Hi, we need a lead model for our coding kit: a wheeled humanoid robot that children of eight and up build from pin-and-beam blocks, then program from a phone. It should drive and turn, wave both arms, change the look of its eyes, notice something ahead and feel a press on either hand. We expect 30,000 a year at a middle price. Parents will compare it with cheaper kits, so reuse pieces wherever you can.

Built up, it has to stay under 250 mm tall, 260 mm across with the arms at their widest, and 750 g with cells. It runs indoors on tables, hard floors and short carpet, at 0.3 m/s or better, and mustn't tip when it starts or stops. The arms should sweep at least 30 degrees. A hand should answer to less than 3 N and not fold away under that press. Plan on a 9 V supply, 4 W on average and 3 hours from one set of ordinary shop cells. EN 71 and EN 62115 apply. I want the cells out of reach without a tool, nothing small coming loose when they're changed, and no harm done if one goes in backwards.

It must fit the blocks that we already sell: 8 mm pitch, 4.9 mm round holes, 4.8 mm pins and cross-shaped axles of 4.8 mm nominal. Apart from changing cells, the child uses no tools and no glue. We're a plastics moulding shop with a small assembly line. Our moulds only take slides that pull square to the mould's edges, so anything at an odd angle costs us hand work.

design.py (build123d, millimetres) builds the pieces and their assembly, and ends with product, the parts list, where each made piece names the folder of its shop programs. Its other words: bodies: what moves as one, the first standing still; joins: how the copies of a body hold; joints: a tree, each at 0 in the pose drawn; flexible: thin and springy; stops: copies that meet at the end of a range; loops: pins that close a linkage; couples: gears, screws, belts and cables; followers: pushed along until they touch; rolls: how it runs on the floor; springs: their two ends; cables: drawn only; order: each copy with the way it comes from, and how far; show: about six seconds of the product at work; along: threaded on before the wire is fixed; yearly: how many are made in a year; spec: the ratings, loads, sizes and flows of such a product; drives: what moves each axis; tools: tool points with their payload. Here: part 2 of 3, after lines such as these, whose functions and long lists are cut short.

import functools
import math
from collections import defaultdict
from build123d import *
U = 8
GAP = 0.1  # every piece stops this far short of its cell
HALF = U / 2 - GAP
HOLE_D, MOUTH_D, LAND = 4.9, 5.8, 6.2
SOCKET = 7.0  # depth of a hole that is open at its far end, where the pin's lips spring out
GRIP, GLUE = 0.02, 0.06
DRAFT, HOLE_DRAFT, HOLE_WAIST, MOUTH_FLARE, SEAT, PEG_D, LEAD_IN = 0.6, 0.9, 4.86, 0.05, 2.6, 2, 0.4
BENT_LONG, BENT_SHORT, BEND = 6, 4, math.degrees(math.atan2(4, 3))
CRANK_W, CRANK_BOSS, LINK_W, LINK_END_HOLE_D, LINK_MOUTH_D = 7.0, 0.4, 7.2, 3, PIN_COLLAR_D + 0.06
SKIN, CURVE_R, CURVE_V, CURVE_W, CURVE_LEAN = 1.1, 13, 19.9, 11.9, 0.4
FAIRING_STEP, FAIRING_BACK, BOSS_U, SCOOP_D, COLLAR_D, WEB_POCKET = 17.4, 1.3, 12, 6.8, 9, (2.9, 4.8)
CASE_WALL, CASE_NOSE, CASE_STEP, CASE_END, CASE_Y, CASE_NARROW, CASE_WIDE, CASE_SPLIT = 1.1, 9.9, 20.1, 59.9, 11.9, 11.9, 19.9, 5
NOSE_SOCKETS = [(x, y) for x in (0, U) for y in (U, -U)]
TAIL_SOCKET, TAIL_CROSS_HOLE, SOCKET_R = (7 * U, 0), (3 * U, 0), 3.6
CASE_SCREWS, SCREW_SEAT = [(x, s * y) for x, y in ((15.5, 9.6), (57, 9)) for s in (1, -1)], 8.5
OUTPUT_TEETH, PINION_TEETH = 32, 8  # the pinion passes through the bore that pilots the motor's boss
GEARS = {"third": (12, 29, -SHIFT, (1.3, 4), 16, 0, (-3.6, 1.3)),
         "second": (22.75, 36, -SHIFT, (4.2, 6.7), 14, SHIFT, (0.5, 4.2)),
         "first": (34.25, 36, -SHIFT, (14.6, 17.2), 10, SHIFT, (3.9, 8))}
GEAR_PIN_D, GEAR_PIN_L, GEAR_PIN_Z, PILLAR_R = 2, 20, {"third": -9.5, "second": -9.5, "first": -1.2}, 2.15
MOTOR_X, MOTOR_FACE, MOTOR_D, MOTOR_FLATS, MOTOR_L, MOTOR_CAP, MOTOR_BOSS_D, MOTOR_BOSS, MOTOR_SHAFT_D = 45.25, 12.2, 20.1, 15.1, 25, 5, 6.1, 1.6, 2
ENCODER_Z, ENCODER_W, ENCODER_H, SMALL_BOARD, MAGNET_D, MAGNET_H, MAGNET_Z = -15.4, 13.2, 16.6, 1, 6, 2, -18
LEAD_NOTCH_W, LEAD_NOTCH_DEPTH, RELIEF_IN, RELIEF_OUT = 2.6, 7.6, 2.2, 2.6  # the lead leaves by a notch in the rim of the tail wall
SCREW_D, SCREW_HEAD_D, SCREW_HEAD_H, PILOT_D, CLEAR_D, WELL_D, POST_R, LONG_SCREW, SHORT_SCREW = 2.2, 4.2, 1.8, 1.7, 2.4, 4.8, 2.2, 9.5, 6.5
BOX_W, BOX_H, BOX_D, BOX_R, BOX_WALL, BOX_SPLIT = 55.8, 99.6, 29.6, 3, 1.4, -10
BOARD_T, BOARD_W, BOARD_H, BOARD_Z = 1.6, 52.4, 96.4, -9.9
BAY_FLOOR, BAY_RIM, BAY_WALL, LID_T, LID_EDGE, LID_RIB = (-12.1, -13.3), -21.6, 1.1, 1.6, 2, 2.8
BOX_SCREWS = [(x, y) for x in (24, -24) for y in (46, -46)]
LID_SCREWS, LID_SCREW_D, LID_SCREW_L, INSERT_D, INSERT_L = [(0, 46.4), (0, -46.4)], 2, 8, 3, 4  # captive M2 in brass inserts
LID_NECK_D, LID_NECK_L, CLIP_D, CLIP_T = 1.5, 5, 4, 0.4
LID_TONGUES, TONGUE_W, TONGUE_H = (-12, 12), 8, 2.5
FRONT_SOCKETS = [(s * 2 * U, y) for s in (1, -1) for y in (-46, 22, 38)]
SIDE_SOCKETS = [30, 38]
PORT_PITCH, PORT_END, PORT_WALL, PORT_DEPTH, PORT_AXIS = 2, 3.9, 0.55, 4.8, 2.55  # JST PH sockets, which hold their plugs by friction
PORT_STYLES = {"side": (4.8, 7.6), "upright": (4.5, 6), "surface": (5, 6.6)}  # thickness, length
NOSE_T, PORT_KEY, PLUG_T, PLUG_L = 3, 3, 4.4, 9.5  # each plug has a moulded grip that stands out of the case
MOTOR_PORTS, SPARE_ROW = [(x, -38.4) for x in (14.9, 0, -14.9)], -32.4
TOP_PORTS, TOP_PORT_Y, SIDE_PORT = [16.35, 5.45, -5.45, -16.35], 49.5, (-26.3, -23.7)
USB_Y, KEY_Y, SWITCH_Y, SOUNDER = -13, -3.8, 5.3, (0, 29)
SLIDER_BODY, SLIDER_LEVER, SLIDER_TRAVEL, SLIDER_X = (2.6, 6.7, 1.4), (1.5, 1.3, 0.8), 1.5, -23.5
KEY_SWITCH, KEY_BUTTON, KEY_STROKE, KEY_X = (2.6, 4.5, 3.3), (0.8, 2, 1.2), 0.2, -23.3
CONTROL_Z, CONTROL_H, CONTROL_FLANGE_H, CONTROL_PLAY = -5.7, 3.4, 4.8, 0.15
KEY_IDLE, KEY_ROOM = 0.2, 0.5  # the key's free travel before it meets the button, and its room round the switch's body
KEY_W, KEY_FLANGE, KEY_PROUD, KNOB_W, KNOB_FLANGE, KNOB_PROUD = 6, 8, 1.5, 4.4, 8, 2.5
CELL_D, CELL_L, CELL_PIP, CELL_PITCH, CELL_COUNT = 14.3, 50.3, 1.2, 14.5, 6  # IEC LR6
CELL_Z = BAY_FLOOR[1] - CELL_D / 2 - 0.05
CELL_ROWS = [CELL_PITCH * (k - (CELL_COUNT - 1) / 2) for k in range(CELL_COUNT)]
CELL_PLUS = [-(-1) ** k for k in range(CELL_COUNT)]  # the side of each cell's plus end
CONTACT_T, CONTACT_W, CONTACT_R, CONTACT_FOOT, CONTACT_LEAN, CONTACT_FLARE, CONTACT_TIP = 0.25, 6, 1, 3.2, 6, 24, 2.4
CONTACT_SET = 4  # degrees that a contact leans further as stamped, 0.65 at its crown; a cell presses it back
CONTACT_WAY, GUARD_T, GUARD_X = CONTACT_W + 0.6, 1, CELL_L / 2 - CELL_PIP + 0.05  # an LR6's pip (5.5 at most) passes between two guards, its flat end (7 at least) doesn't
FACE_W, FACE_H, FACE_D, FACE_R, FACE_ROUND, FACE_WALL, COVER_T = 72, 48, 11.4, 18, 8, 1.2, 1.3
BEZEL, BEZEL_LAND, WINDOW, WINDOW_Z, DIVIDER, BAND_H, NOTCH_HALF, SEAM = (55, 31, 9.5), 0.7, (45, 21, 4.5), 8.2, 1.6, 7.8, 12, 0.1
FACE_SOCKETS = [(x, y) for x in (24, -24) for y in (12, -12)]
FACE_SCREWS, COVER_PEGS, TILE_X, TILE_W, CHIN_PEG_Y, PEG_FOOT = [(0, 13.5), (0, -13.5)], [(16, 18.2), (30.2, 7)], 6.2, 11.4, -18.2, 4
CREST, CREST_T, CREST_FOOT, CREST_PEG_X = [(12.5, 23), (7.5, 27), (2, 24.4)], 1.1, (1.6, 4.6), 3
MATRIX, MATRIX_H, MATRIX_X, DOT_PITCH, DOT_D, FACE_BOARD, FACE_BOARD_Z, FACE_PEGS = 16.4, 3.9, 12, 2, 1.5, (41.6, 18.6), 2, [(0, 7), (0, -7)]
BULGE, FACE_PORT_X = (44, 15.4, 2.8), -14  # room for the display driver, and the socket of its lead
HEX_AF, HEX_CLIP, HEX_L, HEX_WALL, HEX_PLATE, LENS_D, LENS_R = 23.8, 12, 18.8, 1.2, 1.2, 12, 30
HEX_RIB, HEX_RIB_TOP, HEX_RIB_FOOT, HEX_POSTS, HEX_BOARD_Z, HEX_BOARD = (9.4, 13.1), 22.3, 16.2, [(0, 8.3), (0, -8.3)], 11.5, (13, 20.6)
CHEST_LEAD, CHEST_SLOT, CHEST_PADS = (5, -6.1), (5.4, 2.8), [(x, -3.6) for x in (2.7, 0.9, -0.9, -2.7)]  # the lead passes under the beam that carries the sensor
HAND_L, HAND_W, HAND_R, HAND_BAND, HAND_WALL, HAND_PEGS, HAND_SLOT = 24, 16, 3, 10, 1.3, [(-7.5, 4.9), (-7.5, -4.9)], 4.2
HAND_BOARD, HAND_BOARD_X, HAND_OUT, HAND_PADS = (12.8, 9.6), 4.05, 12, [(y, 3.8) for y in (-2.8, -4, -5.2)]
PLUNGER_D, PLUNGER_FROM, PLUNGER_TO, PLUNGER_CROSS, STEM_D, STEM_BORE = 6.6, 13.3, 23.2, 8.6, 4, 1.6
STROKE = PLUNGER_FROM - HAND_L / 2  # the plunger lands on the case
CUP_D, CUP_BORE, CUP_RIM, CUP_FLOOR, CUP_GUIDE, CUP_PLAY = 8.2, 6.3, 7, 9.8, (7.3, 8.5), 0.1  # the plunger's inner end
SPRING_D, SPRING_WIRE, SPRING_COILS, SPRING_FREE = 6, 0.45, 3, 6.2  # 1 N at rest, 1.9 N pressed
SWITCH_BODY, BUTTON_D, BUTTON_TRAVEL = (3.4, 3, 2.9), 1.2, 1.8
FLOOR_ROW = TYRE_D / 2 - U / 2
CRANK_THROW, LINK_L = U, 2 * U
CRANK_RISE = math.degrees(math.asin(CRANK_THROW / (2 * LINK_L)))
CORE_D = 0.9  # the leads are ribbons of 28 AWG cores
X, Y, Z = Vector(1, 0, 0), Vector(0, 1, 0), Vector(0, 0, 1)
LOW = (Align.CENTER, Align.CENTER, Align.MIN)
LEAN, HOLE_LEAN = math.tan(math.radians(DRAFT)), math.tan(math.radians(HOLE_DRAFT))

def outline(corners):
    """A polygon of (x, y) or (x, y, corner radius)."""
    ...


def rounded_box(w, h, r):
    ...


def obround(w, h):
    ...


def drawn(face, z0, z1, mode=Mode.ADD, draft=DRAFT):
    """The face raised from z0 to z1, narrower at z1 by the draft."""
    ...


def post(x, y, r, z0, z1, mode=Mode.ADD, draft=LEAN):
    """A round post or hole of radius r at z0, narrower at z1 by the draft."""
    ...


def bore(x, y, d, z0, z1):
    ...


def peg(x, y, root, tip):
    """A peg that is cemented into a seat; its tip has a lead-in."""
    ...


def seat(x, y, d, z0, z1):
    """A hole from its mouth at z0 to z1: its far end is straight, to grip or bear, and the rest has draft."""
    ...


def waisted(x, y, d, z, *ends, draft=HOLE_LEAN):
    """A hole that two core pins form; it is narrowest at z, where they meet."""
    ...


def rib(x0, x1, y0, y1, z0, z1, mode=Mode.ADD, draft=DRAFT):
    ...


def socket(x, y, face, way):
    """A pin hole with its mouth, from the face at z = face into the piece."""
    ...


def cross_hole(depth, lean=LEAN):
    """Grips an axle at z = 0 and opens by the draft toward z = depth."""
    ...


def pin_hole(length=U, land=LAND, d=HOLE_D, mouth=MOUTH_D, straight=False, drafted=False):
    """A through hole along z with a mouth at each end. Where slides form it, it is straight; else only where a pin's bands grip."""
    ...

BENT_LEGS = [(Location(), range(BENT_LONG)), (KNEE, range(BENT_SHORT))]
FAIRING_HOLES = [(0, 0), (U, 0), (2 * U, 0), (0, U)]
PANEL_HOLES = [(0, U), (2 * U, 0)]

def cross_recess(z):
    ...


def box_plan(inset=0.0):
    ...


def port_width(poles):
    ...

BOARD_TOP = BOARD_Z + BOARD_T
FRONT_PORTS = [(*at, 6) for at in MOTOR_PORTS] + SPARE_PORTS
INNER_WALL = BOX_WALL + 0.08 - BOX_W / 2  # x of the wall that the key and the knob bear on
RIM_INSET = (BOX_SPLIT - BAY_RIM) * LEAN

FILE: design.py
INSERT_TOP = BAY_RIM - LID_T + LID_NECK_L


def plus_guards():
    """They stand beside a plus contact and ahead of it, so that a cell put in the wrong way round makes no contact."""
    with BuildPart() as guards:
        for s in (1, -1):
            rib(GUARD_X, BOX_W / 2 - BAY_WALL / 2, *sorted((s * CONTACT_WAY / 2, s * (CONTACT_WAY / 2 + GUARD_T))), BAY_FLOOR[1], BAY_RIM)
        chamfer(guards.edges().group_by(Axis.Z)[0].group_by(Axis.X)[0], LEAD_IN)
    return guards.part


def make_box_back():
    with BuildPart() as shell:
        drawn(box_plan(), BOX_SPLIT, BAY_RIM)
        drawn(box_plan(RIM_INSET + BAY_WALL), BAY_RIM, BAY_FLOOR[1], Mode.SUBTRACT)
        drawn(box_plan(BOX_WALL), BOX_SPLIT, BAY_FLOOR[0], Mode.SUBTRACT)
        for x, y in BOX_SCREWS:
            post(x, y, POST_R + 0.15, BAY_FLOOR[0], BOARD_Z)
            seat(x, y, CLEAR_D, BAY_FLOOR[1], BOARD_Z)
        for x, y in LID_SCREWS:
            drawn(Pos(x, y + math.copysign(0.1, y)) * rounded_box(2 * INSERT_D + 0.6, 2 * POST_R + 1.4, POST_R), BAY_FLOOR[1], BAY_RIM)  # joined to the wall
            post(x, y, INSERT_D / 2, INSERT_TOP, BAY_RIM, Mode.SUBTRACT, -HOLE_LEAN)
            bore(x, y, INSERT_D - GRIP, INSERT_TOP, INSERT_TOP + INSERT_L + 0.8)
            bore(x, y, CLIP_D + 0.3, BAY_RIM, BAY_RIM + CLIP_T + 0.2)
            inner = math.copysign(BOX_H / 2 - RIM_INSET - BAY_WALL, y)
            for tongue in LID_TONGUES:  # these locate the lid
                across = (tongue - TONGUE_W / 2, tongue + TONGUE_W / 2)
                rib(*across, *sorted((inner - math.copysign(1.3, y), inner + math.copysign(0.3, y))), BAY_FLOOR[1], BAY_RIM)
                rib(across[0] + 0.2, across[1] - 0.2, *sorted((inner - math.copysign(1.2, y), inner - math.copysign(0.15, y))), BAY_RIM, BAY_RIM - TONGUE_H)
        for y in CELL_ROWS[:-1]:  # ridges between the cells
            rib(-20, 20, y + CELL_PITCH / 2 - 0.6, y + CELL_PITCH / 2 + 0.6, BAY_FLOOR[1], BAY_FLOOR[1] - 2.8)
        for s in (1, -1):
            for y in CELL_ROWS:
                with Locations((s * (CELL_L / 2 + 0.3), y, BAY_FLOOR[0])):
                    Box(2, CONTACT_WAY, 4, mode=Mode.SUBTRACT)  # window for a contact
                rib(*sorted((s * (CELL_L / 2 - 2.9), s * (CELL_L / 2 - 1.2))), y - CONTACT_W / 2, y + CONTACT_W / 2, BAY_FLOOR[0], BOARD_Z - CONTACT_T)  # holds its foot down
        with Locations(*[Pos(0, y) * Rot(0, 0, 90 - 90 * plus) for y, plus in zip(CELL_ROWS, CELL_PLUS)]):
            add(plus_guards())
        for y in (MOTOR_PORTS[0][1] - 3.6, SPARE_ROW + 4, TOP_PORT_Y - 9.5, 0):  # these bear the board where plugs are pushed in
            rib(-15, 15, y - 0.6, y + 0.6, BAY_FLOOR[0], BOARD_Z)
    return shell.part


def lid_well(y, wall=0.0):
    """The plan of a screw's well, which is open to the edge."""
    r, at = WELL_D / 2 + wall, abs(y)
    return Rot(0, 0, 180 * (y < 0)) * outline([(-r, at - r, r - 0.4), (r, at - r, r - 0.4), (r, at + U), (-r, at + U)])


def lid_wells():
    with BuildPart() as wells:
        for _, y in LID_SCREWS:
            drawn(lid_well(y), -BOX_D, BAY_RIM - LID_T)
    return wells.part


@functools.cache
def lid_body(wall=0.0, floor=0.0):
    with BuildPart() as body:
        drawn(box_plan(RIM_INSET + wall), BAY_RIM, floor - BOX_D)
        fillet(body.edges().group_by(Axis.Z)[0], LID_EDGE - wall)
    return body.part


def make_cell_lid():
    """A tray, ribbed between the cells, that covers the whole back."""
    floor = LID_T / 2 - BOX_D
    with BuildPart() as lid:
        add(lid_body())
        add(lid_body(BAY_WALL, LID_T), mode=Mode.SUBTRACT)
        with BuildPart(mode=Mode.PRIVATE) as inside:
            for y in CELL_ROWS[:-1]:
                rib(-BOX_W / 2, BOX_W / 2, y + CELL_PITCH / 2 - 0.5, y + CELL_PITCH / 2 + 0.5, floor, LID_T + LID_RIB - BOX_D)
            for _, y in LID_SCREWS:
                drawn(lid_well(y, BAY_WALL), floor, BAY_RIM)
            with Locations((0, CELL_ROWS[0], CELL_Z), (0, CELL_ROWS[-1], CELL_Z)):
                Cylinder(CELL_D / 2 + 0.15, 2 * U, rotation=(0, 90, 0), mode=Mode.SUBTRACT)  # the wells clear the outer cells
            add(lid_body(BAY_WALL / 4, LID_T / 4), mode=Mode.INTERSECT)
        add(inside.part)
        add(lid_wells(), mode=Mode.SUBTRACT)
        for x, y in LID_SCREWS:
            bore(x, y, CLEAR_D, BAY_RIM, -BOX_D)
    return lid.part


def make_insert():
    with BuildPart() as insert:
        post(0, 0, INSERT_D / 2, 0, -INSERT_L, draft=0)
        bore(0, 0, LID_SCREW_D, 0, -INSERT_L)
    return insert.part


def make_lid_screw():
    """Its neck lets it back out of the insert while the clip keeps it in the lid."""
    r, neck, head, h = LID_SCREW_D / 2, LID_NECK_D / 2, LID_SCREW_D, 0.8 * LID_SCREW_D
    with BuildPart() as screw:
        revolve(Plane.XZ * outline([(0, -LID_SCREW_L), (r - 0.25, -LID_SCREW_L), (r, 0.25 - LID_SCREW_L), (r, -LID_NECK_L), (neck, -LID_NECK_L), (neck, 0), (head, 0), (head, 0.7), (0.6 * head, h), (0, h)]), Axis.Z)
        cross_recess(h)
    return screw.part


def make_lid_clip():
    with BuildPart() as clip:
        Cylinder(CLIP_D / 2, CLIP_T, align=LOW)
        bore(0, 0, LID_NECK_D, 0, CLIP_T)
        Box(CLIP_D, LID_NECK_D - 0.2, U, align=(Align.MIN, Align.CENTER, Align.CENTER), mode=Mode.SUBTRACT)
    return clip.part


def contact_legs(extra=0):
    """Foot, leaf and tip of a cell contact as (length of the flat, angle of the bend after it)."""
    lean, r = math.radians(CONTACT_LEAN), CONTACT_R + CONTACT_T / 2
    leaf = (BOARD_Z - CELL_Z - CONTACT_T / 2 - r * (1 + 2 * math.sin(lean))) / math.cos(lean)
    return [(CONTACT_FOOT, 90 + CONTACT_LEAN + extra), (leaf, -CONTACT_FLARE), (CONTACT_TIP, 0)]


def contact_section(extra=0):
    """The section of the strip in x and z, and the x of the crown that touches the cell."""
    at, heading, edges, crown = Vector(0, CONTACT_T / 2), 0, {1: [], -1: []}, 0
    left = lambda h: Vector(0, 1).rotate(Axis.Z, h)
    for length, angle in contact_legs(extra):
        to = at + Vector(length, 0).rotate(Axis.Z, heading)
        for s in edges:
            edges[s].append(Edge.make_line(at + left(heading) * s * CONTACT_T / 2, to + left(heading) * s * CONTACT_T / 2))
        at = to
        if angle:
            r = math.copysign(CONTACT_R + CONTACT_T / 2, angle)
            centre = at + left(heading) * r
            for s in edges:
                edges[s].append(Edge.make_three_point_arc(*[centre - left(heading + angle * f) * (r - s * CONTACT_T / 2) for f in (0, 0.5, 1)]))
            heading += angle
            at, crown = centre - left(heading) * r, centre.X - CONTACT_R - CONTACT_T
    caps = [Edge.make_line(edges[1][k] @ t, edges[-1][k] @ t) for k, t in ((0, 0), (-1, 1))]
    return Face(Wire(edges[1] + edges[-1] + caps)), crown


def make_contact(pressed=False):
    """As stamped, or as a cell presses it."""
    with BuildPart() as contact:
        extrude(Plane.XZ * contact_section(0 if pressed else CONTACT_SET)[0], CONTACT_W / 2, both=True)
    return contact.part


def make_cell():
    r = CELL_D / 2
    with BuildPart() as cell:
        revolve(Plane.XZ * outline([(0, 0), (r, 0, 0.45), (r, CELL_L - CELL_PIP, 0.45), (2.55, CELL_L - CELL_PIP), (2.55, CELL_L), (0, CELL_L)]), Axis.Z)
    return cell.part


def make_power_switch():
    with BuildPart() as switch:
        Box(*SLIDER_BODY, align=LOW)
        with Locations((-SLIDER_BODY[0] / 2, 0, SLIDER_BODY[2] / 2)):
            Box(2, SLIDER_LEVER[1] + SLIDER_TRAVEL, SLIDER_LEVER[2] + 0.1, mode=Mode.SUBTRACT)
    return switch.part


def make_power_lever():
    with BuildPart() as lever:
        with Locations((0.95 - SLIDER_BODY[0] / 2, SLIDER_TRAVEL / 2, SLIDER_BODY[2] / 2)):
            Box(SLIDER_LEVER[0] + 0.95, *SLIDER_LEVER[1:], align=(Align.MAX, Align.CENTER, Align.CENTER))
    return lever.part


def control_cap(width, flange, back, proud):
    """A key or knob, x from the controller's middle: a flange inside the wall, and a head that stands out of it."""
    extrude(Plane.YZ.offset(INNER_WALL) * rounded_box(flange, CONTROL_FLANGE_H, 0.6), back - INNER_WALL)
    extrude(Plane.YZ.offset(INNER_WALL) * -rounded_box(width, CONTROL_H, 0.9), INNER_WALL + BOX_W / 2 + proud, taper=DRAFT)


KEY_BACK = KEY_X - KEY_SWITCH[0] / 2 - KEY_STROKE
KNOB_BACK = SLIDER_X - SLIDER_BODY[0] / 2 - 0.1


def make_run_key():
    """Clear, so that the two lamps behind its flange light it."""
    with BuildPart() as key:
        control_cap(KEY_W, KEY_FLANGE, KEY_BACK, KEY_PROUD)
        with Locations((KEY_X - KEY_SWITCH[0] / 2, 0, BOARD_TOP - CONTROL_Z)):  # the recess that takes the switch; the key bears on the button alone
            Box(2 * (KEY_BUTTON[0] + KEY_IDLE), KEY_SWITCH[1] + 2 * KEY_ROOM, 2 * (KEY_SWITCH[2] + KEY_ROOM), mode=Mode.SUBTRACT)
    return key.part


def make_power_knob():
    with BuildPart() as knob:
        control_cap(KNOB_W, KNOB_FLANGE, KNOB_BACK, KNOB_PROUD)
        with Locations((KNOB_BACK, 0, -CONTROL_FLANGE_H / 2)):
            Box(2 * (KNOB_BACK - INNER_WALL), SLIDER_LEVER[1] + GAP, 2.2, mode=Mode.SUBTRACT)  # the fork that takes the switch's lever
    return knob.part


def make_key_switch():
    with BuildPart() as switch:
        Box(*KEY_SWITCH, align=LOW)
        with Locations((-KEY_SWITCH[0] / 2, 0, KEY_SWITCH[2] / 2)):
            Box(2 * (KEY_BUTTON[0] + KEY_STROKE), KEY_BUTTON[1] + 0.1, KEY_BUTTON[2] + 0.1, mode=Mode.SUBTRACT)
    return switch.part


def make_key_button():
    with BuildPart() as button:
        with Locations((-KEY_SWITCH[0] / 2, 0, KEY_SWITCH[2] / 2)):
            Box(2 * KEY_BUTTON[0], *KEY_BUTTON[1:])
    return button.part


def plug_nose(poles, grow=0.0):
    """What enters a socket, keyed on one side."""
    w, t, key = port_width(poles) / 2 - PORT_WALL + grow, NOSE_T / 2, PORT_KEY / 2
    return outline([(-w, -t), (w, -t), (w, t), (key, t), (key, t + 0.4), (-key, t + 0.4), (-key, t), (-w, t)])


def make_port(poles, style):
    """A JST PH socket; its mouth is at z = 0, and a side-entry one stands on y = -PORT_AXIS."""
    thickness, length = PORT_STYLES[style]
    with BuildPart() as port:
        with Locations((0, (thickness / 2 - PORT_AXIS) * (style == "side"), -length)):
            Box(port_width(poles) + 2 * (style == "surface"), thickness, length, align=LOW)
        extrude(plug_nose(poles), -PORT_DEPTH, mode=Mode.SUBTRACT)
    return port.part


def make_plug(poles):
    with BuildPart() as plug:
        extrude(plug_nose(poles, GRIP), -PORT_DEPTH)
        extrude(rounded_box(port_width(poles) - 0.1, PLUG_T, 0.8), PLUG_L)
        with Locations(*[(0, s * PLUG_T / 2, PLUG_L - z) for s in (1, -1) for z in (1.5, 3.5, 5.5)]):
            Box(port_width(poles), 0.8, 1, mode=Mode.SUBTRACT)  # finger grooves
    return plug.part


# ---------------------------------------------------------------- face

@functools.cache
def face_body(inset=0.0, foot=GAP):
    with BuildPart() as body:
        drawn(rounded_box(FACE_W - 2 * inset, FACE_H - 2 * inset, FACE_R - inset), foot, FACE_D - inset)
        fillet(body.edges().group_by(Axis.Z)[-1], FACE_ROUND - inset)
    return body.part


def funnel(z):
    """The bezel's slope, from the window at z outward."""
    lip = [v - 2 * BEZEL_LAND for v in BEZEL[:2]] + [BEZEL[2] - BEZEL_LAND]
    return [Pos(0, 0, z) * rounded_box(*WINDOW), Pos(0, 0, z + FACE_D - WINDOW_Z) * rounded_box(*lip)]


@functools.cache
def face_room():
    with BuildPart() as room:
        add(face_body(COVER_T + FACE_WALL))
        loft(funnel(WINDOW_Z - SKIN), ruled=True, mode=Mode.SUBTRACT)
    return room.part


def eye(side, grow=0.0):
    w, h, r = WINDOW[0] / 2 - 0.3 + grow, WINDOW[1] / 2 - 0.3 + grow, WINDOW[2] - 0.3 + grow
    x = DIVIDER / 2 - grow
    return outline([(side * x, -h), (side * w, -h, r), (side * w, h, r), (side * x, h)])


FRAME_PEGS = [(a * x, b * y) for x, y in COVER_PEGS for a in (1, -1) for b in (1, -1)] + [(s * TILE_X, CHIN_PEG_Y) for s in (1, -1)]
CREST_PEGS = [(s * TILE_X + t * CREST_PEG_X, sum(CREST_FOOT) / 2) for s in (1, -1) for t in (1, -1)]
CREST_SEAT = FACE_H / 2 - COVER_T


def crest_holes():
    return [Solid.make_cylinder((PEG_D + GLUE) / 2, U, Plane((x, CREST_SEAT - FACE_WALL - 0.3, z), z_dir=(0, 1, 0))) for x, z in CREST_PEGS]


def make_face_frame():
    with BuildPart() as frame:
        add(face_body())
        rib(-FACE_W, FACE_W, -BAND_H / 2, BAND_H / 2, 0, 2 * FACE_D, Mode.INTERSECT)  # the two side bands
        add(face_body(COVER_T))
        drawn(rounded_box(*BEZEL), WINDOW_Z, FACE_D)
        add(face_room(), mode=Mode.SUBTRACT)
        loft(funnel(WINDOW_Z), ruled=True, mode=Mode.SUBTRACT)
        for side in (1, -1):
            extrude(eye(side), FACE_D, mode=Mode.SUBTRACT)
        with BuildPart(mode=Mode.PRIVATE) as inside:
            for x, y in FACE_SCREWS:
                post(x, y, POST_R, FACE_D, GAP + FACE_WALL)
            for x, y in FRAME_PEGS:
                post(x, y, PEG_D, FACE_D, PEG_FOOT - 0.5)
            add(face_room(), mode=Mode.INTERSECT)
        add(inside.part)
        for x, y in FACE_SCREWS:
            seat(x, y, PILOT_D, 0, SHORT_SCREW + 1)
        for x, y in FRAME_PEGS:
            seat(x, y, PEG_D + GLUE, FACE_D, PEG_FOOT - 0.5)
        add(crest_holes(), mode=Mode.SUBTRACT)
    return frame.part


def face_skin(pegs, x0, x1, y0, y1):
    """A patch of the outer skin with its pegs."""
    add(face_body())
    add(face_body(COVER_T - 0.05, 0), mode=Mode.SUBTRACT)
    rib(x0, x1, y0, y1, 0, 2 * FACE_D, Mode.INTERSECT)
    drawn(rounded_box(*[v + 0.4 for v in BEZEL]), FACE_D + 1, 0, Mode.SUBTRACT)
    with BuildPart() as studs:
        for x, y in pegs:
            peg(x, y, FACE_D, PEG_FOOT)
        add(face_body(COVER_T / 2), mode=Mode.INTERSECT)
    add(studs.part)


def make_face_cover(hand=1):
    with BuildPart() as cover:
        face_skin(COVER_PEGS, NOTCH_HALF, FACE_W, BAND_H / 2 + SEAM, FACE_H)
        if hand < 0:
            mirror(about=Plane.YZ, mode=Mode.REPLACE)
    return cover.part


def make_chin_tile():
    with BuildPart() as tile:
        face_skin([(0, CHIN_PEG_Y)], -TILE_W / 2, TILE_W / 2, -FACE_H, 0)
    return tile.part


def make_crest_tile():
    """x across, y backward, z up."""
    (y0, z0), (y1, z1), (y2, z2) = [(-z, y) for z, y in CREST]
    with BuildPart() as tile:
        with BuildSketch(Plane.YZ):
            with BuildLine():
                ThreePointArc((y0, z0), (y1, z1), (y2, z2))
                Polyline((y2, z2), (-CREST_FOOT[0], CREST_SEAT), (-CREST_FOOT[1], CREST_SEAT), (-CREST_FOOT[1], z1 - CREST_T - 0.9))
                ThreePointArc((-CREST_FOOT[1], z1 - CREST_T - 0.9), (y1, z1 - CREST_T), (y0 + CREST_T, z0))
                Line((y0 + CREST_T, z0), (y0, z0))
            make_face()
        extrude(amount=TILE_W / 2, both=True)
        rib(-TILE_W / 2, TILE_W / 2, -2 * FACE_D, FACE_D, CREST_SEAT, z1 + 1, Mode.INTERSECT)
        for s in (1, -1):
            peg(s * CREST_PEG_X, -sum(CREST_FOOT) / 2, CREST_SEAT + 1, CREST_SEAT - 2)
    return tile.part


def make_eye_pane():
    under = WINDOW_Z - SKIN
    with BuildPart() as pane:
        extrude(Pos(0, 0, under - 0.1) * eye(1, -0.1), SKIN + 0.1)
        for s in (1, -1):  # tabs behind the bezel
            rib(MATRIX_X - 6, MATRIX_X + 4, *sorted((s * (MATRIX / 2 + 0.4), s * (WINDOW[1] / 2 + 0.9))), under, under - 1.1)
    return pane.part


def bulge(inset=0.0):
    with BuildPart() as room:
        drawn(rounded_box(BULGE[0] - 2 * inset, BULGE[1] - 2 * inset, 2.5 - inset), GAP + FACE_WALL, inset - BULGE[2])
    return room.part


def make_face_back():
    inset, top = COVER_T + FACE_WALL + 0.15, GAP + FACE_WALL
    with BuildPart() as back:
        extrude(Pos(0, 0, GAP) * rounded_box(FACE_W - 2 * inset, FACE_H - 2 * inset, FACE_R - inset), FACE_WALL)
        add(bulge())
        add(bulge(FACE_WALL), mode=Mode.SUBTRACT)
        for x, y in FACE_SOCKETS:
            post(x, y, SOCKET_R, top, SOCKET)
            socket(x, y, GAP, 1)
        for s in (1, -1):
            rib(-18, 18, *sorted((s * (BULGE[1] / 2 + 0.2), s * (BULGE[1] / 2 + 1.4))), top, FACE_BOARD_Z)  # the board rests here
        for x, y in FACE_PEGS:
            post(x, y, PEG_D / 2, -1.7, FACE_BOARD_Z + SMALL_BOARD + 1)
        for x, y in FACE_SCREWS:
            bore(x, y, CLEAR_D, 0, top)
        with Locations((FACE_PORT_X, 0, -BULGE[2])):
            Box(PORT_STYLES["surface"][0] + 0.6, port_width(4) + 2.6, 2 * FACE_WALL, mode=Mode.SUBTRACT)  # window for the socket
    return back.part


def make_matrix():
    with BuildPart() as matrix:
        Box(MATRIX, MATRIX, MATRIX_H + 0.1, align=LOW)
        with BuildSketch(Plane.XY.offset(MATRIX_H + 0.1)):
            with GridLocations(DOT_PITCH, DOT_PITCH, 8, 8):
                Circle(DOT_D / 2)
        extrude(amount=-0.3, mode=Mode.SUBTRACT)
    return matrix.part


# ---------------------------------------------------------------- chest sensor

def hexagon(apothem, clip=0.0):
    with BuildSketch() as plan:
        RegularPolygon(apothem, 6, major_radius=False)
        if clip:
            Rectangle(2 * clip, 3 * apothem, mode=Mode.INTERSECT)
    return plan.sketch.face()


@functools.cache
def chest_body(inset=0.0):
    with BuildPart() as body:
        drawn(hexagon(HEX_AF / 2 - inset, HEX_CLIP - inset), HEX_L, inset)
    return body.part


def make_chest_case():
    with BuildPart() as case:
        add(chest_body())
        add(chest_body(HEX_WALL), mode=Mode.SUBTRACT)
        with BuildPart(mode=Mode.PRIVATE) as inside:
            for s in (1, -1):
                post(s * U, 0, SOCKET_R, 0.5, SOCKET)
            for x, y in HEX_POSTS:
                post(x, y, POST_R, 0.5, HEX_BOARD_Z)
                rib(x - 0.7, x + 0.7, *sorted((y, 2 * y)), 0.5, HEX_BOARD_Z)
            add(chest_body(HEX_WALL / 4), mode=Mode.INTERSECT)
        add(inside.part)
        for s in (1, -1):
            socket(s * U, 0, 0, 1)
        for x, y in HEX_POSTS:
            seat(x, y, PEG_D + GLUE, HEX_L, HEX_BOARD_Z - 4.5)
        extrude(Pos(*CHEST_LEAD) * obround(*CHEST_SLOT), HEX_WALL, mode=Mode.SUBTRACT)
    return case.part


def make_chest_cap():
    near, far = HEX_RIB
    with BuildPart() as cap:
        extrude(Pos(0, 0, HEX_L) * hexagon(HEX_AF / 2 - 0.9), HEX_PLATE)
        section = [(near, HEX_L), (HEX_AF / 2 + 0.05, HEX_L), (HEX_AF / 2 + 0.1, HEX_RIB_FOOT), (far, HEX_RIB_FOOT), (far - 0.1, HEX_RIB_TOP - 1.6), (far - 1.5, HEX_RIB_TOP), (near + 0.8, HEX_RIB_TOP), (near, HEX_L + HEX_PLATE)]
        with BuildPart(mode=Mode.PRIVATE) as guard:
            extrude(Plane.YZ * outline(section), far, both=True)
            slope = math.tan(math.radians(30))
            drawn(outline([(-near * slope - 0.5, near - 1), (near * slope + 0.5, near - 1), (far * slope + 1.2, far + 1), (-far * slope - 1.2, far + 1)]), HEX_RIB_FOOT, HEX_RIB_TOP, Mode.INTERSECT)
        with PolarLocations(0, 3):
            add(guard.part)
        for x, y in HEX_POSTS:
            post(x, y, PEG_D / 2 + 0.6, HEX_L, HEX_BOARD_Z + SMALL_BOARD)
            peg(x, y, HEX_L, HEX_BOARD_Z - 4)
        post(0, 0, LENS_D / 2 + 1.1, HEX_L, HEX_L - 1.1)  # ledge for the lens
        bore(0, 0, LENS_D - 2, 0, HEX_L)
        bore(0, 0, LENS_D + GLUE, HEX_L, HEX_RIB_TOP)
        rib(-0.6, 0.6, HEX_POSTS[1][1], HEX_POSTS[0][1], HEX_L - 0.3, HEX_BOARD_Z + SMALL_BOARD + 1)  # keeps the emitter's light off the receiver
    return cap.part


def make_chest_lens():
    r = LENS_D / 2
    with BuildPart() as lens:
        Cylinder(r, HEX_L, align=LOW)
        with Locations((0, 0, HEX_PLATE - math.sqrt(LENS_R ** 2 - r ** 2))):
            Sphere(LENS_R, rotation=(90, 0, 0), mode=Mode.INTERSECT)
    return lens.part


# ---------------------------------------------------------------- hands

def hand_plan(inset=0.0):
    return rounded_box(HAND_L - 2 * inset, HAND_W - 2 * inset, HAND_R - inset)


def lip_window(length=HAND_W):
    """Crosses the hole that the pin enters, so that its lips spring out; it makes the side holes look cross-shaped."""
    return Solid.make_box(MOUTH_D, length, 2, Plane((-MOUTH_D / 2, -length / 2, -1)))

def make_hand_band():
    h, inner = HAND_BAND / 2, HAND_W / 2 - HAND_WALL / 2
    with BuildPart() as band:
        for s in (1, -1):
            drawn(hand_plan(), 0, s * h)
        for s in (1, -1):
            drawn(hand_plan(HAND_WALL - 0.05), s * h, 0, Mode.SUBTRACT)
            rib(-HAND_L, HAND_L, -HAND_SLOT / 2 - 0.05, HAND_SLOT / 2 + 0.05, s * h, 0, Mode.SUBTRACT)  # slots for the plunger's stem and the lead
        for s in (1, -1):
            rib(-HALF - 0.1, HALF + 0.1, -inner, inner, 0, s * HALF)
            for x, y in HAND_PEGS:
                post(x, y, PEG_D + 0.1, 0, s * h)
            for t in (1, -1):  # guides for the board and for the plunger's cup
                rib(*CUP_GUIDE, *sorted((t * (CUP_D / 2 + CUP_PLAY), t * inner)), 0, s * HALF / 2)
                x = HAND_BOARD_X + SMALL_BOARD + 0.05
                rib(x, x + 1.2, *sorted((t * (HAND_BOARD[0] / 2 - 0.8), t * inner)), 0, s * HALF)
        for x, y in HAND_PEGS:
            for s in (1, -1):
                seat(x, y, PEG_D + GLUE, s * h, 0)
        waisted(0, 0, HOLE_WAIST, 0, -h, h)
        add(pin_hole(HAND_W + 1, HAND_W - 1.6, straight=True), rotation=(90, 0, 0), mode=Mode.SUBTRACT)
        add(lip_window(), mode=Mode.SUBTRACT)
    return band.part


def hand_cover_room():
    with BuildPart() as room:
        extrude(Pos(0, 0, HAND_BAND / 2) * hand_plan(HAND_WALL), (HAND_W - HAND_BAND) / 2 - GAP - 1.2)
    return room.part


def make_hand_cover():
    rim, top = HAND_BAND / 2, HAND_W / 2 - GAP
    with BuildPart() as cover:
        drawn(hand_plan(0.05), rim, top)
        fillet(cover.edges().group_by(Axis.Z)[-1], 1.5)
        add(hand_cover_room(), mode=Mode.SUBTRACT)
        post(0, 0, SOCKET_R, top - 1, HALF + 0.05)
        for x, y in HAND_PEGS:
            peg(x, y, top - 1, 0.5)
        for s in (1, -1):  # tongues that close the slots
            rib(*sorted((s * (HAND_L / 2 - HAND_WALL), s * (HAND_L / 2 - 0.05))), -HAND_SLOT / 2 + 0.05, HAND_SLOT / 2 - 0.05, rim, HAND_SLOT / 2)
        rib(HAND_BOARD_X - 0.6, HAND_BOARD_X + 1.6, -2, 2, top - 1, HAND_BOARD[1] / 2 + 0.05)  # bears on the board's edge
        rib(*CUP_GUIDE, -2, 2, top - 1, CUP_D / 2 + CUP_PLAY)
        with Locations((0, 0, U / 2)):
            add(pin_hole(), mode=Mode.SUBTRACT)
    return cover.part


SPRING_SEAT = HAND_BOARD_X + SMALL_BOARD
SPRING_L = CUP_FLOOR - SPRING_SEAT
CUP_BACK = HAND_L / 2 - HAND_WALL  # bears on the inside of the end wall


def make_plunger():
    """Cap, stem and spring cup in one. The cap lands on the case when it is pushed, the cup when it is pulled."""
    r, stem, cup, room = PLUNGER_D / 2, STEM_D / 2, CUP_D / 2, CUP_BORE / 2
    section = [(CUP_FLOOR, 0), (CUP_FLOOR, room), (CUP_RIM, room + 0.05), (CUP_RIM, cup), (CUP_BACK, cup), (CUP_BACK, stem), (PLUNGER_FROM, stem), (PLUNGER_FROM, r, 0.4), (PLUNGER_TO, r, 0.4), (PLUNGER_TO, 0)]
    with BuildPart() as plunger:
        revolve(outline(section), Axis.X)
        with Locations(Plane.YZ.offset(PLUNGER_TO - PLUNGER_CROSS)):
            add(cross_hole(PLUNGER_CROSS), mode=Mode.SUBTRACT)
        add(Solid.make_cone(STEM_BORE / 2, STEM_BORE / 2 - 0.05, PLUNGER_TO - PLUNGER_CROSS - CUP_BACK - 0.5, Plane((PLUNGER_TO - PLUNGER_CROSS, 0, 0), z_dir=(-1, 0, 0))), mode=Mode.SUBTRACT)
    return plunger.part


def make_plunger_spring():
    with BuildPart() as spring:
        Cylinder(SPRING_D / 2, SPRING_L, align=LOW)
        bore(0, 0, SPRING_D - 2 * SPRING_WIRE, 0, SPRING_L)
    return spring.part


def make_switch():
    with BuildPart() as switch:
        Box(*SWITCH_BODY, align=LOW)
        bore(0, 0, BUTTON_D + 0.1, SWITCH_BODY[2] - 0.8 - BUTTON_TRAVEL, SWITCH_BODY[2])
    return switch.part


def make_switch_button():
    with BuildPart() as button:
        post(0, 0, BUTTON_D / 2, SWITCH_BODY[2] - 0.8, SPRING_L, draft=0)
    return button.part


def ribbon_way(cores, along, across):
    """The room of a ribbon in what is moulded onto it, through the origin."""
    return Plane((0, 0, 0), x_dir=across, z_dir=along) * Box(cores * CORE_D + 0.1, CORE_D + 0.1, 2 * HAND_L + U, mode=Mode.PRIVATE)


def make_strain_relief():
    """Moulded onto the bought lead; it sits in the hand's upper slot."""
    with BuildPart() as relief:
        for x0, x1, w, h in ((-HAND_L / 2 - 3, -HAND_L / 2 - 0.05, 8, 6), (-HAND_L / 2 - 0.05, HAND_WALL + 0.05 - HAND_L / 2, HAND_SLOT - 0.1, HAND_SLOT - 0.1), (HAND_WALL + 0.05 - HAND_L / 2, HAND_WALL + 1 - HAND_L / 2, 5.6, 5.6)):
            extrude(Plane.YZ.offset(x0) * rounded_box(w, h, 0.5), x1 - x0)
        add(ribbon_way(3, (1, 0, 0), (0, 1, 0)), mode=Mode.SUBTRACT)
    return relief.part


def make_motor_relief():
    """Moulded onto the bought lead; it drops into the notch of the motor box, whose outer face is at x = 0."""
    wall = -CASE_WALL - 0.15
    with BuildPart() as relief:
        for x0, x1, w in ((-RELIEF_IN, wall, 2 * LEAD_NOTCH_W), (wall, 0.05, LEAD_NOTCH_W), (0.05, RELIEF_OUT, 2 * LEAD_NOTCH_W)):
            extrude(Plane.YZ.offset(x0) * rounded_box(w, LEAD_NOTCH_DEPTH, 0.3), x1 - x0)
        add(ribbon_way(6, (1, 0, 0), (0, 0, 1)), mode=Mode.SUBTRACT)
    return relief.part


def make_grommet():
    """Moulded onto the chest's lead; it snaps into the slot of a wall whose outer face is at z = 0."""
    w, h = CHEST_SLOT
    with BuildPart() as grommet:
        extrude(obround(w + 1.2, h + 1.2), -0.7)
        extrude(obround(w - 0.1, h - 0.1), HEX_WALL + 0.1)
        drawn(obround(w + 0.8, h + 0.8), HEX_WALL + 0.1, HEX_WALL + 1.2, draft=30)
        add(ribbon_way(4, (0, 0, 1), (1, 0, 0)), mode=Mode.SUBTRACT)
    return grommet.part


# ---------------------------------------------------------------- the build: where each copy sits, what holds it, and in what order it goes in

SIDES = {1: "left", -1: "right"}
PINS = {"Pin": 2, "Tan pin": 2, "Long pin": 3, "Pivot pin": 3, "Axle pin": 2, "Long axle pin": 2}  # layers
places, body_of, holes, pins = defaultdict(list), {}, [], []
joins, joints, couples, loops, stops, followers, springs, drives, groups = [], [], [], [], [], [], [], [], []


def cell(i, j, k):
    return Vector(U * i, U * j, FLOOR_ROW + U * k)


def frame_at(origin, x_dir, z_dir):
    return Plane(origin, x_dir=x_dir, z_dir=z_dir).location


def point(place, *at):
    return (place * Pos(*at)).position


def direction(place, *way):
    return point(place, *way) - place.position


def listed(vector):
    return [round(v, 4) + 0.0 for v in vector]


def copy(piece, place, body="frame", sockets=()):
    """One more copy of a piece. sockets: (centre, axis) of its pin holes, in its own coordinates."""
    places[piece].append(place)
    name = f"{piece}-{len(places[piece])}"
    body_of[name] = body
    holes.extend((point(place, *at), direction(place, *axis), name) for at, axis in sockets)
    return name


def beam(colour, count, start, along, axis, body="frame"):
    """A beam from its first hole at start; its ends are round about axis."""
    start = cell(*start) if isinstance(start, tuple) else start
    return copy(f"{colour} beam {count}", frame_at(start, along, axis), body, [((U * k, 0, 0), way) for k in range(count) for way in (Y, Z)])


def thin_beam(start, along):
    """It lies flat, half a layer high."""
    return copy("Thin beam", frame_at(cell(*start), along, Z), sockets=[((U * n, 0, 0), Z) for n in range(5)])


def fairing(name, start, u, v, w):
    """start: the cell of the corner hole in its end block."""
    hand = round(u.cross(v).dot(w))
    sockets = [((U / 2, hand * a, b), X) for a, b in FAIRING_HOLES] + [((BOSS_U, hand * 2 * U, 0), Z)]
    return copy(f"{name} {'right' if hand > 0 else 'left'}", frame_at(cell(*start) - u * U / 2, u, w), sockets=sockets)


def panel(name, middle, v, w):
    sockets = [((s * 2 * U, a, b), X) for s in (1, -1) for a, b in PANEL_HOLES] + [((u, 2 * U, 0), Z) for u in (-U, 0, U)]
    return copy(name, frame_at(cell(*middle), v.cross(w), w), sockets=sockets)


def met_by(collar, way, layers):
    """The copies whose holes a pin runs through, each with its distance from the collar."""
    found = [((at - collar).dot(way), name) for at, axis, name in holes if abs(axis.dot(way)) > 0.99 and (at - collar).cross(way).length < 0.1]
    return [(t, name) for t, name in found if -U < t < U * (layers - 1)]


class Stage:
    """Something that is built aside, step by step."""

    def __init__(self, name, *first):
        self.name, self.steps, self.copies = name, [], set()
        self.put(list(first))

    def put(self, what, way=None, travel=160, then=None, first=2 * U):
        what = what if isinstance(what, list) else [what]
        for part in what:
            if isinstance(part, Stage):
                groups.append({"group": part.name, "steps": part.steps})
            self.copies |= part.copies if isinstance(part, Stage) else {part}
        step = {"put": [f"@{part.name}" if isinstance(part, Stage) else part for part in what]}
        if way is not None:
            step |= {"from": listed(way), "travel": travel} if then is None else {"path": [listed(way * first), listed(then * travel)]}
        self.steps.append(step)
        return what[0] if len(what) == 1 else what

    def pin(self, piece, starts, way, body="frame"):
        """Pins whose short end fills the cells starts, and whose other end points along way."""
        made = []
        for start in starts:
            collar = (cell(*start) if isinstance(start, tuple) else start) + way * U / 2
            made.append(copy(piece, frame_at(collar, way, Y if abs(way.Y) < 0.5 else Z), body))
            pins.append((made[-1], collar, way, PINS[piece]))
            first = min(t for t, name in met_by(collar, way, PINS[piece]) if name in self.copies)
        return self.put(made, way if first < 0 else -way)


def hinge(name, on, at, axis, **more):
    joints.append({"name": name, "type": "hinge", "on": on, "moves": name, "at": listed(at), "axis": listed(axis), **more})


def slide(name, on, at, axis, travel, **more):
    joints.append({"name": name, "type": "slide", "on": on, "moves": name, "at": listed(at), "axis": listed(axis), "range": [0, travel], **more})


GEAR_RATIO = OUTPUT_TEETH / PINION_TEETH * math.prod(gear[1] / gear[4] for gear in GEARS.values())  # 67.1
MOTOR_RPM, MOTOR_RATED, MOTOR_STALL, GEAR_EFFICIENCY = 12500, 0.0007, 0.0036, 0.8  # at 6 V, which the bridges chop from the cells' 9 V
STALL_CURRENT, BRIDGE_LIMIT = 0.8, 0.25  # A; the limit spares a finger caught by a link


LEAD_EXIT = (CASE_END, 0, CASE_SPLIT - LEAD_NOTCH_DEPTH / 2)


def motor_module(name, place, turn=0.0):
    """A geared motor whose output is the joint name, turned by turn as drawn. Gives the stage and its output gear."""
    out = direction(place, *Z)
    sockets = lambda s: [((x, y, s * U), Z) for x, y in NOSE_SOCKETS] + [((*TAIL_SOCKET, s * 2 * U), Z)]
    box = copy("Motor box", place, sockets=sockets(-1) + [((*TAIL_CROSS_HOLE, -2 * U), Z)])
    module = Stage(f"{name} motor", box)
    shafts = module.put([copy("Gear pin", place * Pos(GEARS[stage][0], 0, GEAR_PIN_Z[stage])) for stage in GEARS], out)
    joins.extend([shaft, box, "press"] for shaft in shafts)
    output = driven = module.put(copy("Output gear", place * Rot(0, 0, turn), name), out)
    hinge(name, "frame", place.position, X)
    joint, wheel_teeth, train = name, OUTPUT_TEETH, {}
    for stage, (x, wheel, _, _, pinion, *_) in {**GEARS, "motor": (MOTOR_X, 0, 0, 0, PINION_TEETH)}.items():
        body, turn = f"{name} {stage} {'shaft' if stage == 'motor' else 'gear'}", -turn * wheel_teeth / pinion
        train[stage] = copy("Pinion" if stage == "motor" else f"{stage.capitalize()} gear", place * Pos(x, 0, 0) * Rot(0, 0, turn), body)
        hinge(body, "frame", point(place, x, 0, 0), X)
        couples.append({"follows": body, "drive": joint, "ratio": -wheel_teeth / pinion, "between": [train[stage], driven]})
        joint, driven, wheel_teeth = body, train[stage], wheel
    can = copy("Motor", place * Pos(MOTOR_X, 0, MOTOR_FACE))
    shaft = copy("Motor shaft", place * Pos(MOTOR_X, 0, MOTOR_FACE), joint)
    rotor = Stage(f"{name} rotor", can, shaft)
    rotor.put(train["motor"], out)
    board = rotor.put(copy("Encoder board", place * Pos(MOTOR_X, 0, ENCODER_Z + SMALL_BOARD) * Rot(180, 0, 0)), -out)
    magnet = rotor.put(copy("Encoder magnet", place * Pos(MOTOR_X, 0, MAGNET_Z), joint), -out)
    joins.extend([[train["motor"], shaft, "press"], [magnet, shaft, "glue"], [board, can, "solder"]])
    # The lead is soldered to the encoder board on the bench, and is laid in from above with the motor
    for part in (train["third"], train["second"], rotor, copy("Motor strain relief", place * Pos(*LEAD_EXIT)), train["first"], copy("Motor lid", place, sockets=sockets(1))):
        module.put(part, out)
    module.put([copy("Long screw", place * Pos(x, y, SCREW_SEAT)) for x, y in CASE_SCREWS], out)
    torque = GEAR_RATIO * GEAR_EFFICIENCY
    drives.append({"joint": name, "by": [can, shaft], "rated": round(MOTOR_RATED * torque, 3), "peak": round(MOTOR_STALL * BRIDGE_LIMIT / STALL_CURRENT * torque, 2), "speed": round(6 * MOTOR_RPM / GEAR_RATIO)})
    return module, output


def facing_front(at):
    return frame_at(at, X, -Y)


CONTROLLER = facing_front(cell(0, 1.5, 8.25) + Y * GAP)
FACE = facing_front(cell(0, -1.5, 21.5))
CHEST = facing_front(cell(0, -2.5, 14) - Y * GAP)
WHEEL_MOTORS = {s: frame_at(cell(3 * s, -2, 0.5), Y, X * s) for s in SIDES}
ARM_MOTOR = frame_at(cell(0, 0, 12), -Z, -X)  # turns the two cranks
FOREARM = {s: Vector(s * math.cos(math.radians(BEND)), 0, -math.sin(math.radians(BEND))) for s in SIDES}
KNUCKLES = {s: Vector(-s * FOREARM[s].Z, 0, s * FOREARM[s].X) for s in SIDES}  # square to the forearm, outward
WRISTS = {s: cell(s * (2 + BENT_LONG), 0, 15) + FOREARM[s] * U * (BENT_SHORT - 1) for s in SIDES}
HANDS = {s: frame_at(WRISTS[s] + FOREARM[s] * U + KNUCKLES[s] * HAND_OUT, FOREARM[s], KNUCKLES[s]) for s in SIDES}
CRANK_WAY = Vector(0, -math.cos(math.radians(CRANK_RISE)), math.sin(math.radians(CRANK_RISE)))
CASTOR = frame_at(cell(0, 1, 0.5), Y, Z)
FRONT_PORT_PLACES = [CONTROLLER * Pos(x, y, BOARD_TOP + PORT_STYLES["upright"][1]) for x, y, _ in FRONT_PORTS]
TOP_PORT_PLACES = [CONTROLLER * frame_at((x, TOP_PORT_Y, BOARD_TOP + PORT_AXIS), -X, Y) for x in TOP_PORTS]
SIDE_PORT_PLACE = CONTROLLER * frame_at((*SIDE_PORT, BOARD_TOP + PORT_AXIS), -Y, -X)
FACE_PORT_PLACE = FACE * frame_at((FACE_PORT_X, 0, FACE_BOARD_Z - PORT_STYLES["surface"][1]), Y, -Z)


def plug_in(stage, piece, sockets):
    """sockets: (copy, place) of the ports, which all face one way."""
    plugs = [copy(piece, place) for _, place in sockets]
    stage.put(plugs, direction(sockets[0][1], *Z), 2 * PORT_DEPTH)
    joins.extend([plug, port, "press"] for plug, (port, _) in zip(plugs, sockets))


def build_controller():
    board = copy("Main board", CONTROLLER * Pos(0, 0, BOARD_Z))
    card = Stage("main board", board)
    front = [copy("Motor port" if poles == 6 else "Upright sensor port", place) for place, (_, _, poles) in zip(FRONT_PORT_PLACES, FRONT_PORTS)]
    edge = [copy("Sensor port", place) for place in (*TOP_PORT_PLACES, SIDE_PORT_PLACE)]
    card.put(front + edge, -Y)
    foot = CELL_L / 2 - contact_section()[1]
    contacts = card.put([copy("Cell contact", CONTROLLER * frame_at((s * foot, y, BOARD_Z), X * s, -Z)) for y in CELL_ROWS for s in SIDES], Y)
    at = CONTROLLER * Pos(SLIDER_X, SWITCH_Y, BOARD_TOP)
    switch, lever = card.put([copy("Power switch", at), copy("Power switch lever", at, "power switch")], -Y)
    slide("power switch", "frame", at.position, -Z, SLIDER_TRAVEL, holds_by=[lever, switch])
    stops.extend({"joint": "power knob", "at": end, "between": [lever, switch]} for end in (0, SLIDER_TRAVEL))
    at = CONTROLLER * Pos(KEY_X, KEY_Y, BOARD_TOP)
    key_switch, button = card.put([copy("Run switch", at), copy("Run switch button", at, "run button")], -Y)
    joins.extend([part, board, "solder"] for part in [switch, key_switch, *front, *edge, *contacts])
    sockets = [((x, y, -HALF), Z) for x, y in FRONT_SOCKETS] + [((s * 3 * U, y, -HALF), X) for s in SIDES for y in SIDE_SOCKETS]
    face = copy("Controller front", CONTROLLER, sockets=sockets)
    box = Stage("controller", face)
    key, knob = box.put([copy("Run key", CONTROLLER * Pos(0, KEY_Y, CONTROL_Z), "run key"), copy("Power knob", CONTROLLER * Pos(0, SWITCH_Y + SLIDER_TRAVEL / 2, CONTROL_Z), "power knob")], X, then=Y, first=U)
    slide("power knob", "frame", point(CONTROLLER, INNER_WALL, SWITCH_Y, CONTROL_Z), -Z, SLIDER_TRAVEL)
    couples.append({"follows": "power switch", "drive": "power knob", "ratio": 1, "between": [lever, knob]})
    slide("run key", "frame", point(CONTROLLER, INNER_WALL, KEY_Y, CONTROL_Z), X, KEY_IDLE + KEY_STROKE)
    slide("run button", "frame", at.position, X, KEY_STROKE)
    followers.append({"joint": "run button", "between": [button, key], "toward": -1})
    stops.extend([{"joint": "run key", "at": 0, "between": [key, face]}, {"joint": "run key", "at": KEY_IDLE + KEY_STROKE, "between": [key, button]}])
    box.put(card, Y)
    shell = copy("Controller back", CONTROLLER)
    back = Stage("controller back", shell)
    inserts = back.put([copy("Insert", CONTROLLER * Pos(x, y, INSERT_TOP) * Rot(180, 0, 0)) for x, y in LID_SCREWS], Y)
    joins.extend([insert, shell, "press"] for insert in inserts)  # knurled, and melted in
    box.put(back, Y)
    box.put([copy("Long screw", CONTROLLER * Pos(x, y, BAY_FLOOR[1]) * Rot(180, 0, 0)) for x, y in BOX_SCREWS], Y)
    return box, list(zip(front, FRONT_PORT_PLACES)), list(zip(edge, TOP_PORT_PLACES))


def build_cell_lid():
    lid = Stage("cell lid", copy("Cell lid", CONTROLLER))
    screws = lid.put([copy("Lid screw", CONTROLLER * Pos(x, y, BAY_RIM - LID_T) * Rot(180, 0, 0)) for x, y in LID_SCREWS], Y)
    clips = lid.put([copy("Lid clip", CONTROLLER * Pos(x, y, BAY_RIM + 0.05)) for x, y in LID_SCREWS], -X, U)
    joins.extend([clip, screw, "snap"] for clip, screw in zip(clips, screws))
    return lid


def build_hand(s):
    place, arm, name, follower = HANDS[s], f"{SIDES[s]} arm", f"{SIDES[s]} plunger", f"{SIDES[s]} touch button"
    band = copy("Hand band", place, arm, [((0, 0, -U / 2), Z)])
    hand = Stage(f"{SIDES[s]} hand", band)
    board = copy("Hand board", place * Plane.YZ.offset(HAND_BOARD_X).location, arm)
    on_board = place * Plane.YZ.offset(SPRING_SEAT).location
    card = Stage(f"{SIDES[s]} hand board", board)
    switch, button = card.put([copy("Touch switch", on_board, arm), copy("Touch switch button", on_board, follower)], FOREARM[s])
    spring = card.put(copy("Plunger spring", on_board, arm), FOREARM[s])
    plunger = card.put(copy("Plunger", place, name), FOREARM[s])
    hand.put(card, KNUCKLES[s])
    hand.put(copy("Strain relief", place, arm), KNUCKLES[s])
    for side in (1, -1):
        cover = hand.put(copy("Hand cover", place * Rot(90 - 90 * side, 0, 0), arm, [((0, 0, 0.75 * U), Z)]), KNUCKLES[s] * side)
        joins.append([cover, band, "glue"])
    joins.append([switch, board, "solder"])
    slide(name, arm, point(place, CUP_BACK, 0, 0), -FOREARM[s], STROKE)
    slide(follower, arm, point(place, CUP_FLOOR, 0, 0), -FOREARM[s], BUTTON_TRAVEL)
    followers.append({"joint": follower, "between": [button, plunger], "toward": -1})
    springs.append({"copy": spring, "from": [arm, listed(on_board.position)], "to": [name, listed(point(place, CUP_FLOOR, 0, 0))]})
    stops.extend({"joint": name, "at": end, "between": [plunger, band]} for end in (0, STROKE))
    return hand


def build_chest_sensor():
    case = copy("Sensor case", CHEST, sockets=[((s * U, 0, HALF), Z) for s in SIDES])
    sensor = Stage("chest sensor", case)
    joins.append([sensor.put(copy("Lead grommet", CHEST * Pos(*CHEST_LEAD, 0)), Y), case, "snap"])  # the bare cores go in first; they pass through the board and are soldered on its front
    sensor.put(copy("Sensor board", CHEST * Pos(0, 0, HEX_BOARD_Z)), -Y)
    cap = sensor.put(copy("Sensor cap", CHEST), -Y)
    lens = sensor.put(copy("Sensor lens", CHEST * Pos(0, 0, HEX_L)), -Y)
    joins.extend([[lens, cap, "glue"], [cap, case, "glue"]])
    return sensor


def build_face():
    frame = copy("Face frame", FACE)
    face = Stage("face", frame)
    face.put([copy("Eye pane", FACE * Rot(0, 0, turn)) for turn in (0, 180)], Y)
    board = copy("Face board", FACE * Pos(0, 0, FACE_BOARD_Z))
    card = Stage("face board", board)
    matrices = card.put([copy("LED matrix", FACE * Pos(s * MATRIX_X, 0, FACE_BOARD_Z + SMALL_BOARD)) for s in SIDES], -Y)
    port = card.put(copy("Face port", FACE_PORT_PLACE), Y)
    joins.extend([part, board, "solder"] for part in (*matrices, port))
    face.put(card, Y)
    face.put(copy("Face back", FACE, sockets=[((x, y, U / 2), Z) for x, y in FACE_SOCKETS]), Y)
    face.put([copy("Short screw", FACE * Pos(x, y, GAP) * Rot(180, 0, 0)) for x, y in FACE_SCREWS], Y)
    trim = face.put([copy(f"Face cover {hand}", FACE * Rot(0, 0, turn)) for hand in SIDES.values() for turn in (0, 180)], -Y)
    trim += face.put([copy("Chin tile", FACE * Pos(s * TILE_X, 0, 0)) for s in SIDES], -Y)
    trim += face.put([copy("Crest tile", FACE * Pos(s * TILE_X, 0, 0) * Rot(-90, 0, 0)) for s in SIDES], Z)
    joins.extend([part, frame, "glue"] for part in trim)
    plug_in(face, "Sensor plug", [(port, FACE_PORT_PLACE)])
    return face


def build_head(robot):
    robot.pin("Long pin", [(s, 0, 17) for s in SIDES], Z)
    robot.put(copy("Neck", Pos(cell(0, 0, 18)), sockets=[((x, 0, 0), Z) for x in (-U, 0, U)]), Z)
    robot.put([beam("White", 3, (s, 0, 19), Y, X) for s in SIDES], Z)  # the frame in the head
    robot.pin("Pin", [(s, 1, 20) for s in SIDES], -Z)
    skull = Stage("foot of the head", beam("White", 5, (-2, 0, 20), X, Y))
    skull.pin("Long pin", [(2 * s, -1, 20) for s in SIDES], Y)
    skull.put(beam("White", 5, (-2, 1, 20), X, Y), Y)
    robot.put(skull, Z)
    for s in SIDES:
        robot.put(fairing("White fairing", (2 * s, -1, 20), Y, X * s, -Z), -Y)
        for k, j in ((21, 0), (22, 2)):  # an ear is four thin beams
            robot.pin("Pin", [(4 * s, j, k - 1)], Z)
            for layer in (k - 0.25, k + 0.25):
                robot.put(thin_beam((4 * s, -1, layer), Y), Z)
        robot.pin("Pin", [(4 * s, 0, 22)], Z)
        robot.put(fairing("Blue fairing", (2 * s, -1, 23), Y, X * s, Z), Z)
    robot.pin("Pin", [(2 * s, -1, 23) for s in SIDES], Y)
    robot.put(beam("White", 5, (-2, 0, 23), X, Y), Y)
    robot.pin("Pin", [(s, 0, 23) for s in SIDES], Z)
    crown = Stage("crown", beam("White", 5, (0, -1, 24), Y, X))
    crown.pin("Long pin", [(-1, 2, 24)], X)
    for s in SIDES:
        crown.put(beam("White", 5, (s, -1, 24), Y, X), X * s)
    robot.put(crown, Z)
    robot.pin("Pin", [(3 * s, -2, k) for s in SIDES for k in (20, 23)], Y)
    robot.put(build_face(), -Y)


def build_arm(torso, s, axle):
    side, out = SIDES[s], X * s
    arm, link, block = f"{side} arm", f"{side} link", f"{side} block"
    crank_x = 3.5 * U + CRANK_W / 2 + GAP / 2
    hub = cell(0, 0, 12) + out * crank_x
    crank = torso.put(copy("Crank", frame_at(hub, CRANK_WAY, out), "crank", [((CRANK_THROW, 0, 0), Z)]), out)
    joins.append([crank, axle, "press"])
    foot = hub + CRANK_WAY * CRANK_THROW + out * ((CRANK_W + LINK_W) / 2 + GAP)
    crank_pin = copy("Axle pin", frame_at(foot - out * (LINK_W + GAP) / 2, -out, CRANK_WAY), "crank")
    joins.append([torso.put(crank_pin, out), crank, "press"])
    top = Vector(foot.X, *list(cell(0, 0, 14))[1:])
    torso.put(copy("Link", frame_at(foot, top - foot, out), link), out)
    hanger = Stage(block, beam("Blue", 2, (6 * s, 0, 14), Z, X, block))
    hanger.pin("Long axle pin", [(6 * s, 0, 14)], -out, block)  # its stub slides in the whole length of the link's hole
    torso.put(hanger, out)
    torso.pin("Pivot pin", [(3 * s, -1, 15), (6 * s, -1, 15)], Y, arm)
    bent = lambda j: copy("Bent beam", frame_at(cell(3 * s, j, 15), out, -Y * s), arm, [((leg * Pos(U * k, 0, 0)).position, Z) for leg, run in BENT_LEGS for k in run])
    torso.put(bent(-1), -Y)
    torso.pin("Long pin", [WRISTS[s] - Y * U], Y, arm)
    torso.put(beam("Blue", 3, WRISTS[s], FOREARM[s], Y, arm), Y)
    torso.put(bent(1), Y)
    torso.pin("Pin", [WRISTS[s] + FOREARM[s] * U], KNUCKLES[s], arm)
    torso.put(build_hand(s), KNUCKLES[s])
    hinge(arm, "frame", cell(3 * s, 0, 15), -Y * s, range=[-19.5, 19.5])
    hinge(link, "crank", foot, X)
    joints.append({"name": block, "type": "turn-slide", "on": link, "moves": block, "at": listed(cell(6 * s, 0, 14)), "axis": listed(out), "range": {"slide": [-1.45, 0.05], "turn": sorted((2 * s, -60 * s))}})
    loops.extend({"between": [block, arm], "at": listed(cell(6 * s, 0, 15) + Y * y), "axis": listed(Y)} for y in (LAND / 2, -LAND / 2))  # the pin bears at both ends of the hole


def build_torso():
    motor, output = motor_module("crank", ARM_MOTOR, CRANK_RISE)
    torso = Stage("torso", motor)
    for s in SIDES:
        out = X * s
        torso.pin("Pin", [(s, -1, 12), (s, 1, 12), (2 * s, 0, 5)], out)
        torso.put(beam("Grey", 3, (2 * s, 1, 11), Z, X), out)
        flank = Stage(f"{SIDES[s]} flank", beam("White", 10, (3 * s, -1, 4), Z, X))
        flank.pin("Pin", [(3 * s, -1, 7), (3 * s, -1, 11)], Y)
        flank.put(beam("Orange", 10, (3 * s, 0, 4), Z, X), Y)
        flank.pin("Pin", [(3 * s, -1, 13), (3 * s, 0, 13)], -out)
        if s > 0:
            flank.pin("Axle pin", [(3, 0, 9)], -out)
        flank.put(beam("White", 7, (2 * s, -1, 11), Z, X), -out)
        flank.put(beam("Grey", 3, (2 * s, 0, 11), Z, X), -out)
        torso.put(flank, out)
    torso.pin("Pin", [(2 * s, -1, k) for s in SIDES for k in (15, 17)], Y)
    shoulders = Stage("shoulders", beam("White", 7, (-3, 0, 15), X, Y))
    shoulders.pin("Pin", [(s, 0, 15) for s in SIDES], -Y)
    shoulders.put(beam("Blue", 3, (-1, -1, 15), X, Y), -Y)
    torso.put(shoulders, Y)
    torso.pin("Pin", [(2 * s, -1, k) for s in SIDES for k in (11, 14)] + [(3 * s, -1, 4) for s in SIDES], -Y)
    torso.put([beam("Grey", 5, (-2, -2, 11), X, Y), beam("Grey", 5, (-2, -2, 14), X, Y), beam("Grey", 7, (-3, -2, 4), X, Z)], -Y)
    axle = torso.put(copy("Crank axle", frame_at(cell(0, 0, 12), X, CRANK_WAY), "crank"), X)
    joins.append([axle, output, "press"])
    for s in SIDES:
        build_arm(torso, s, axle)
    return torso
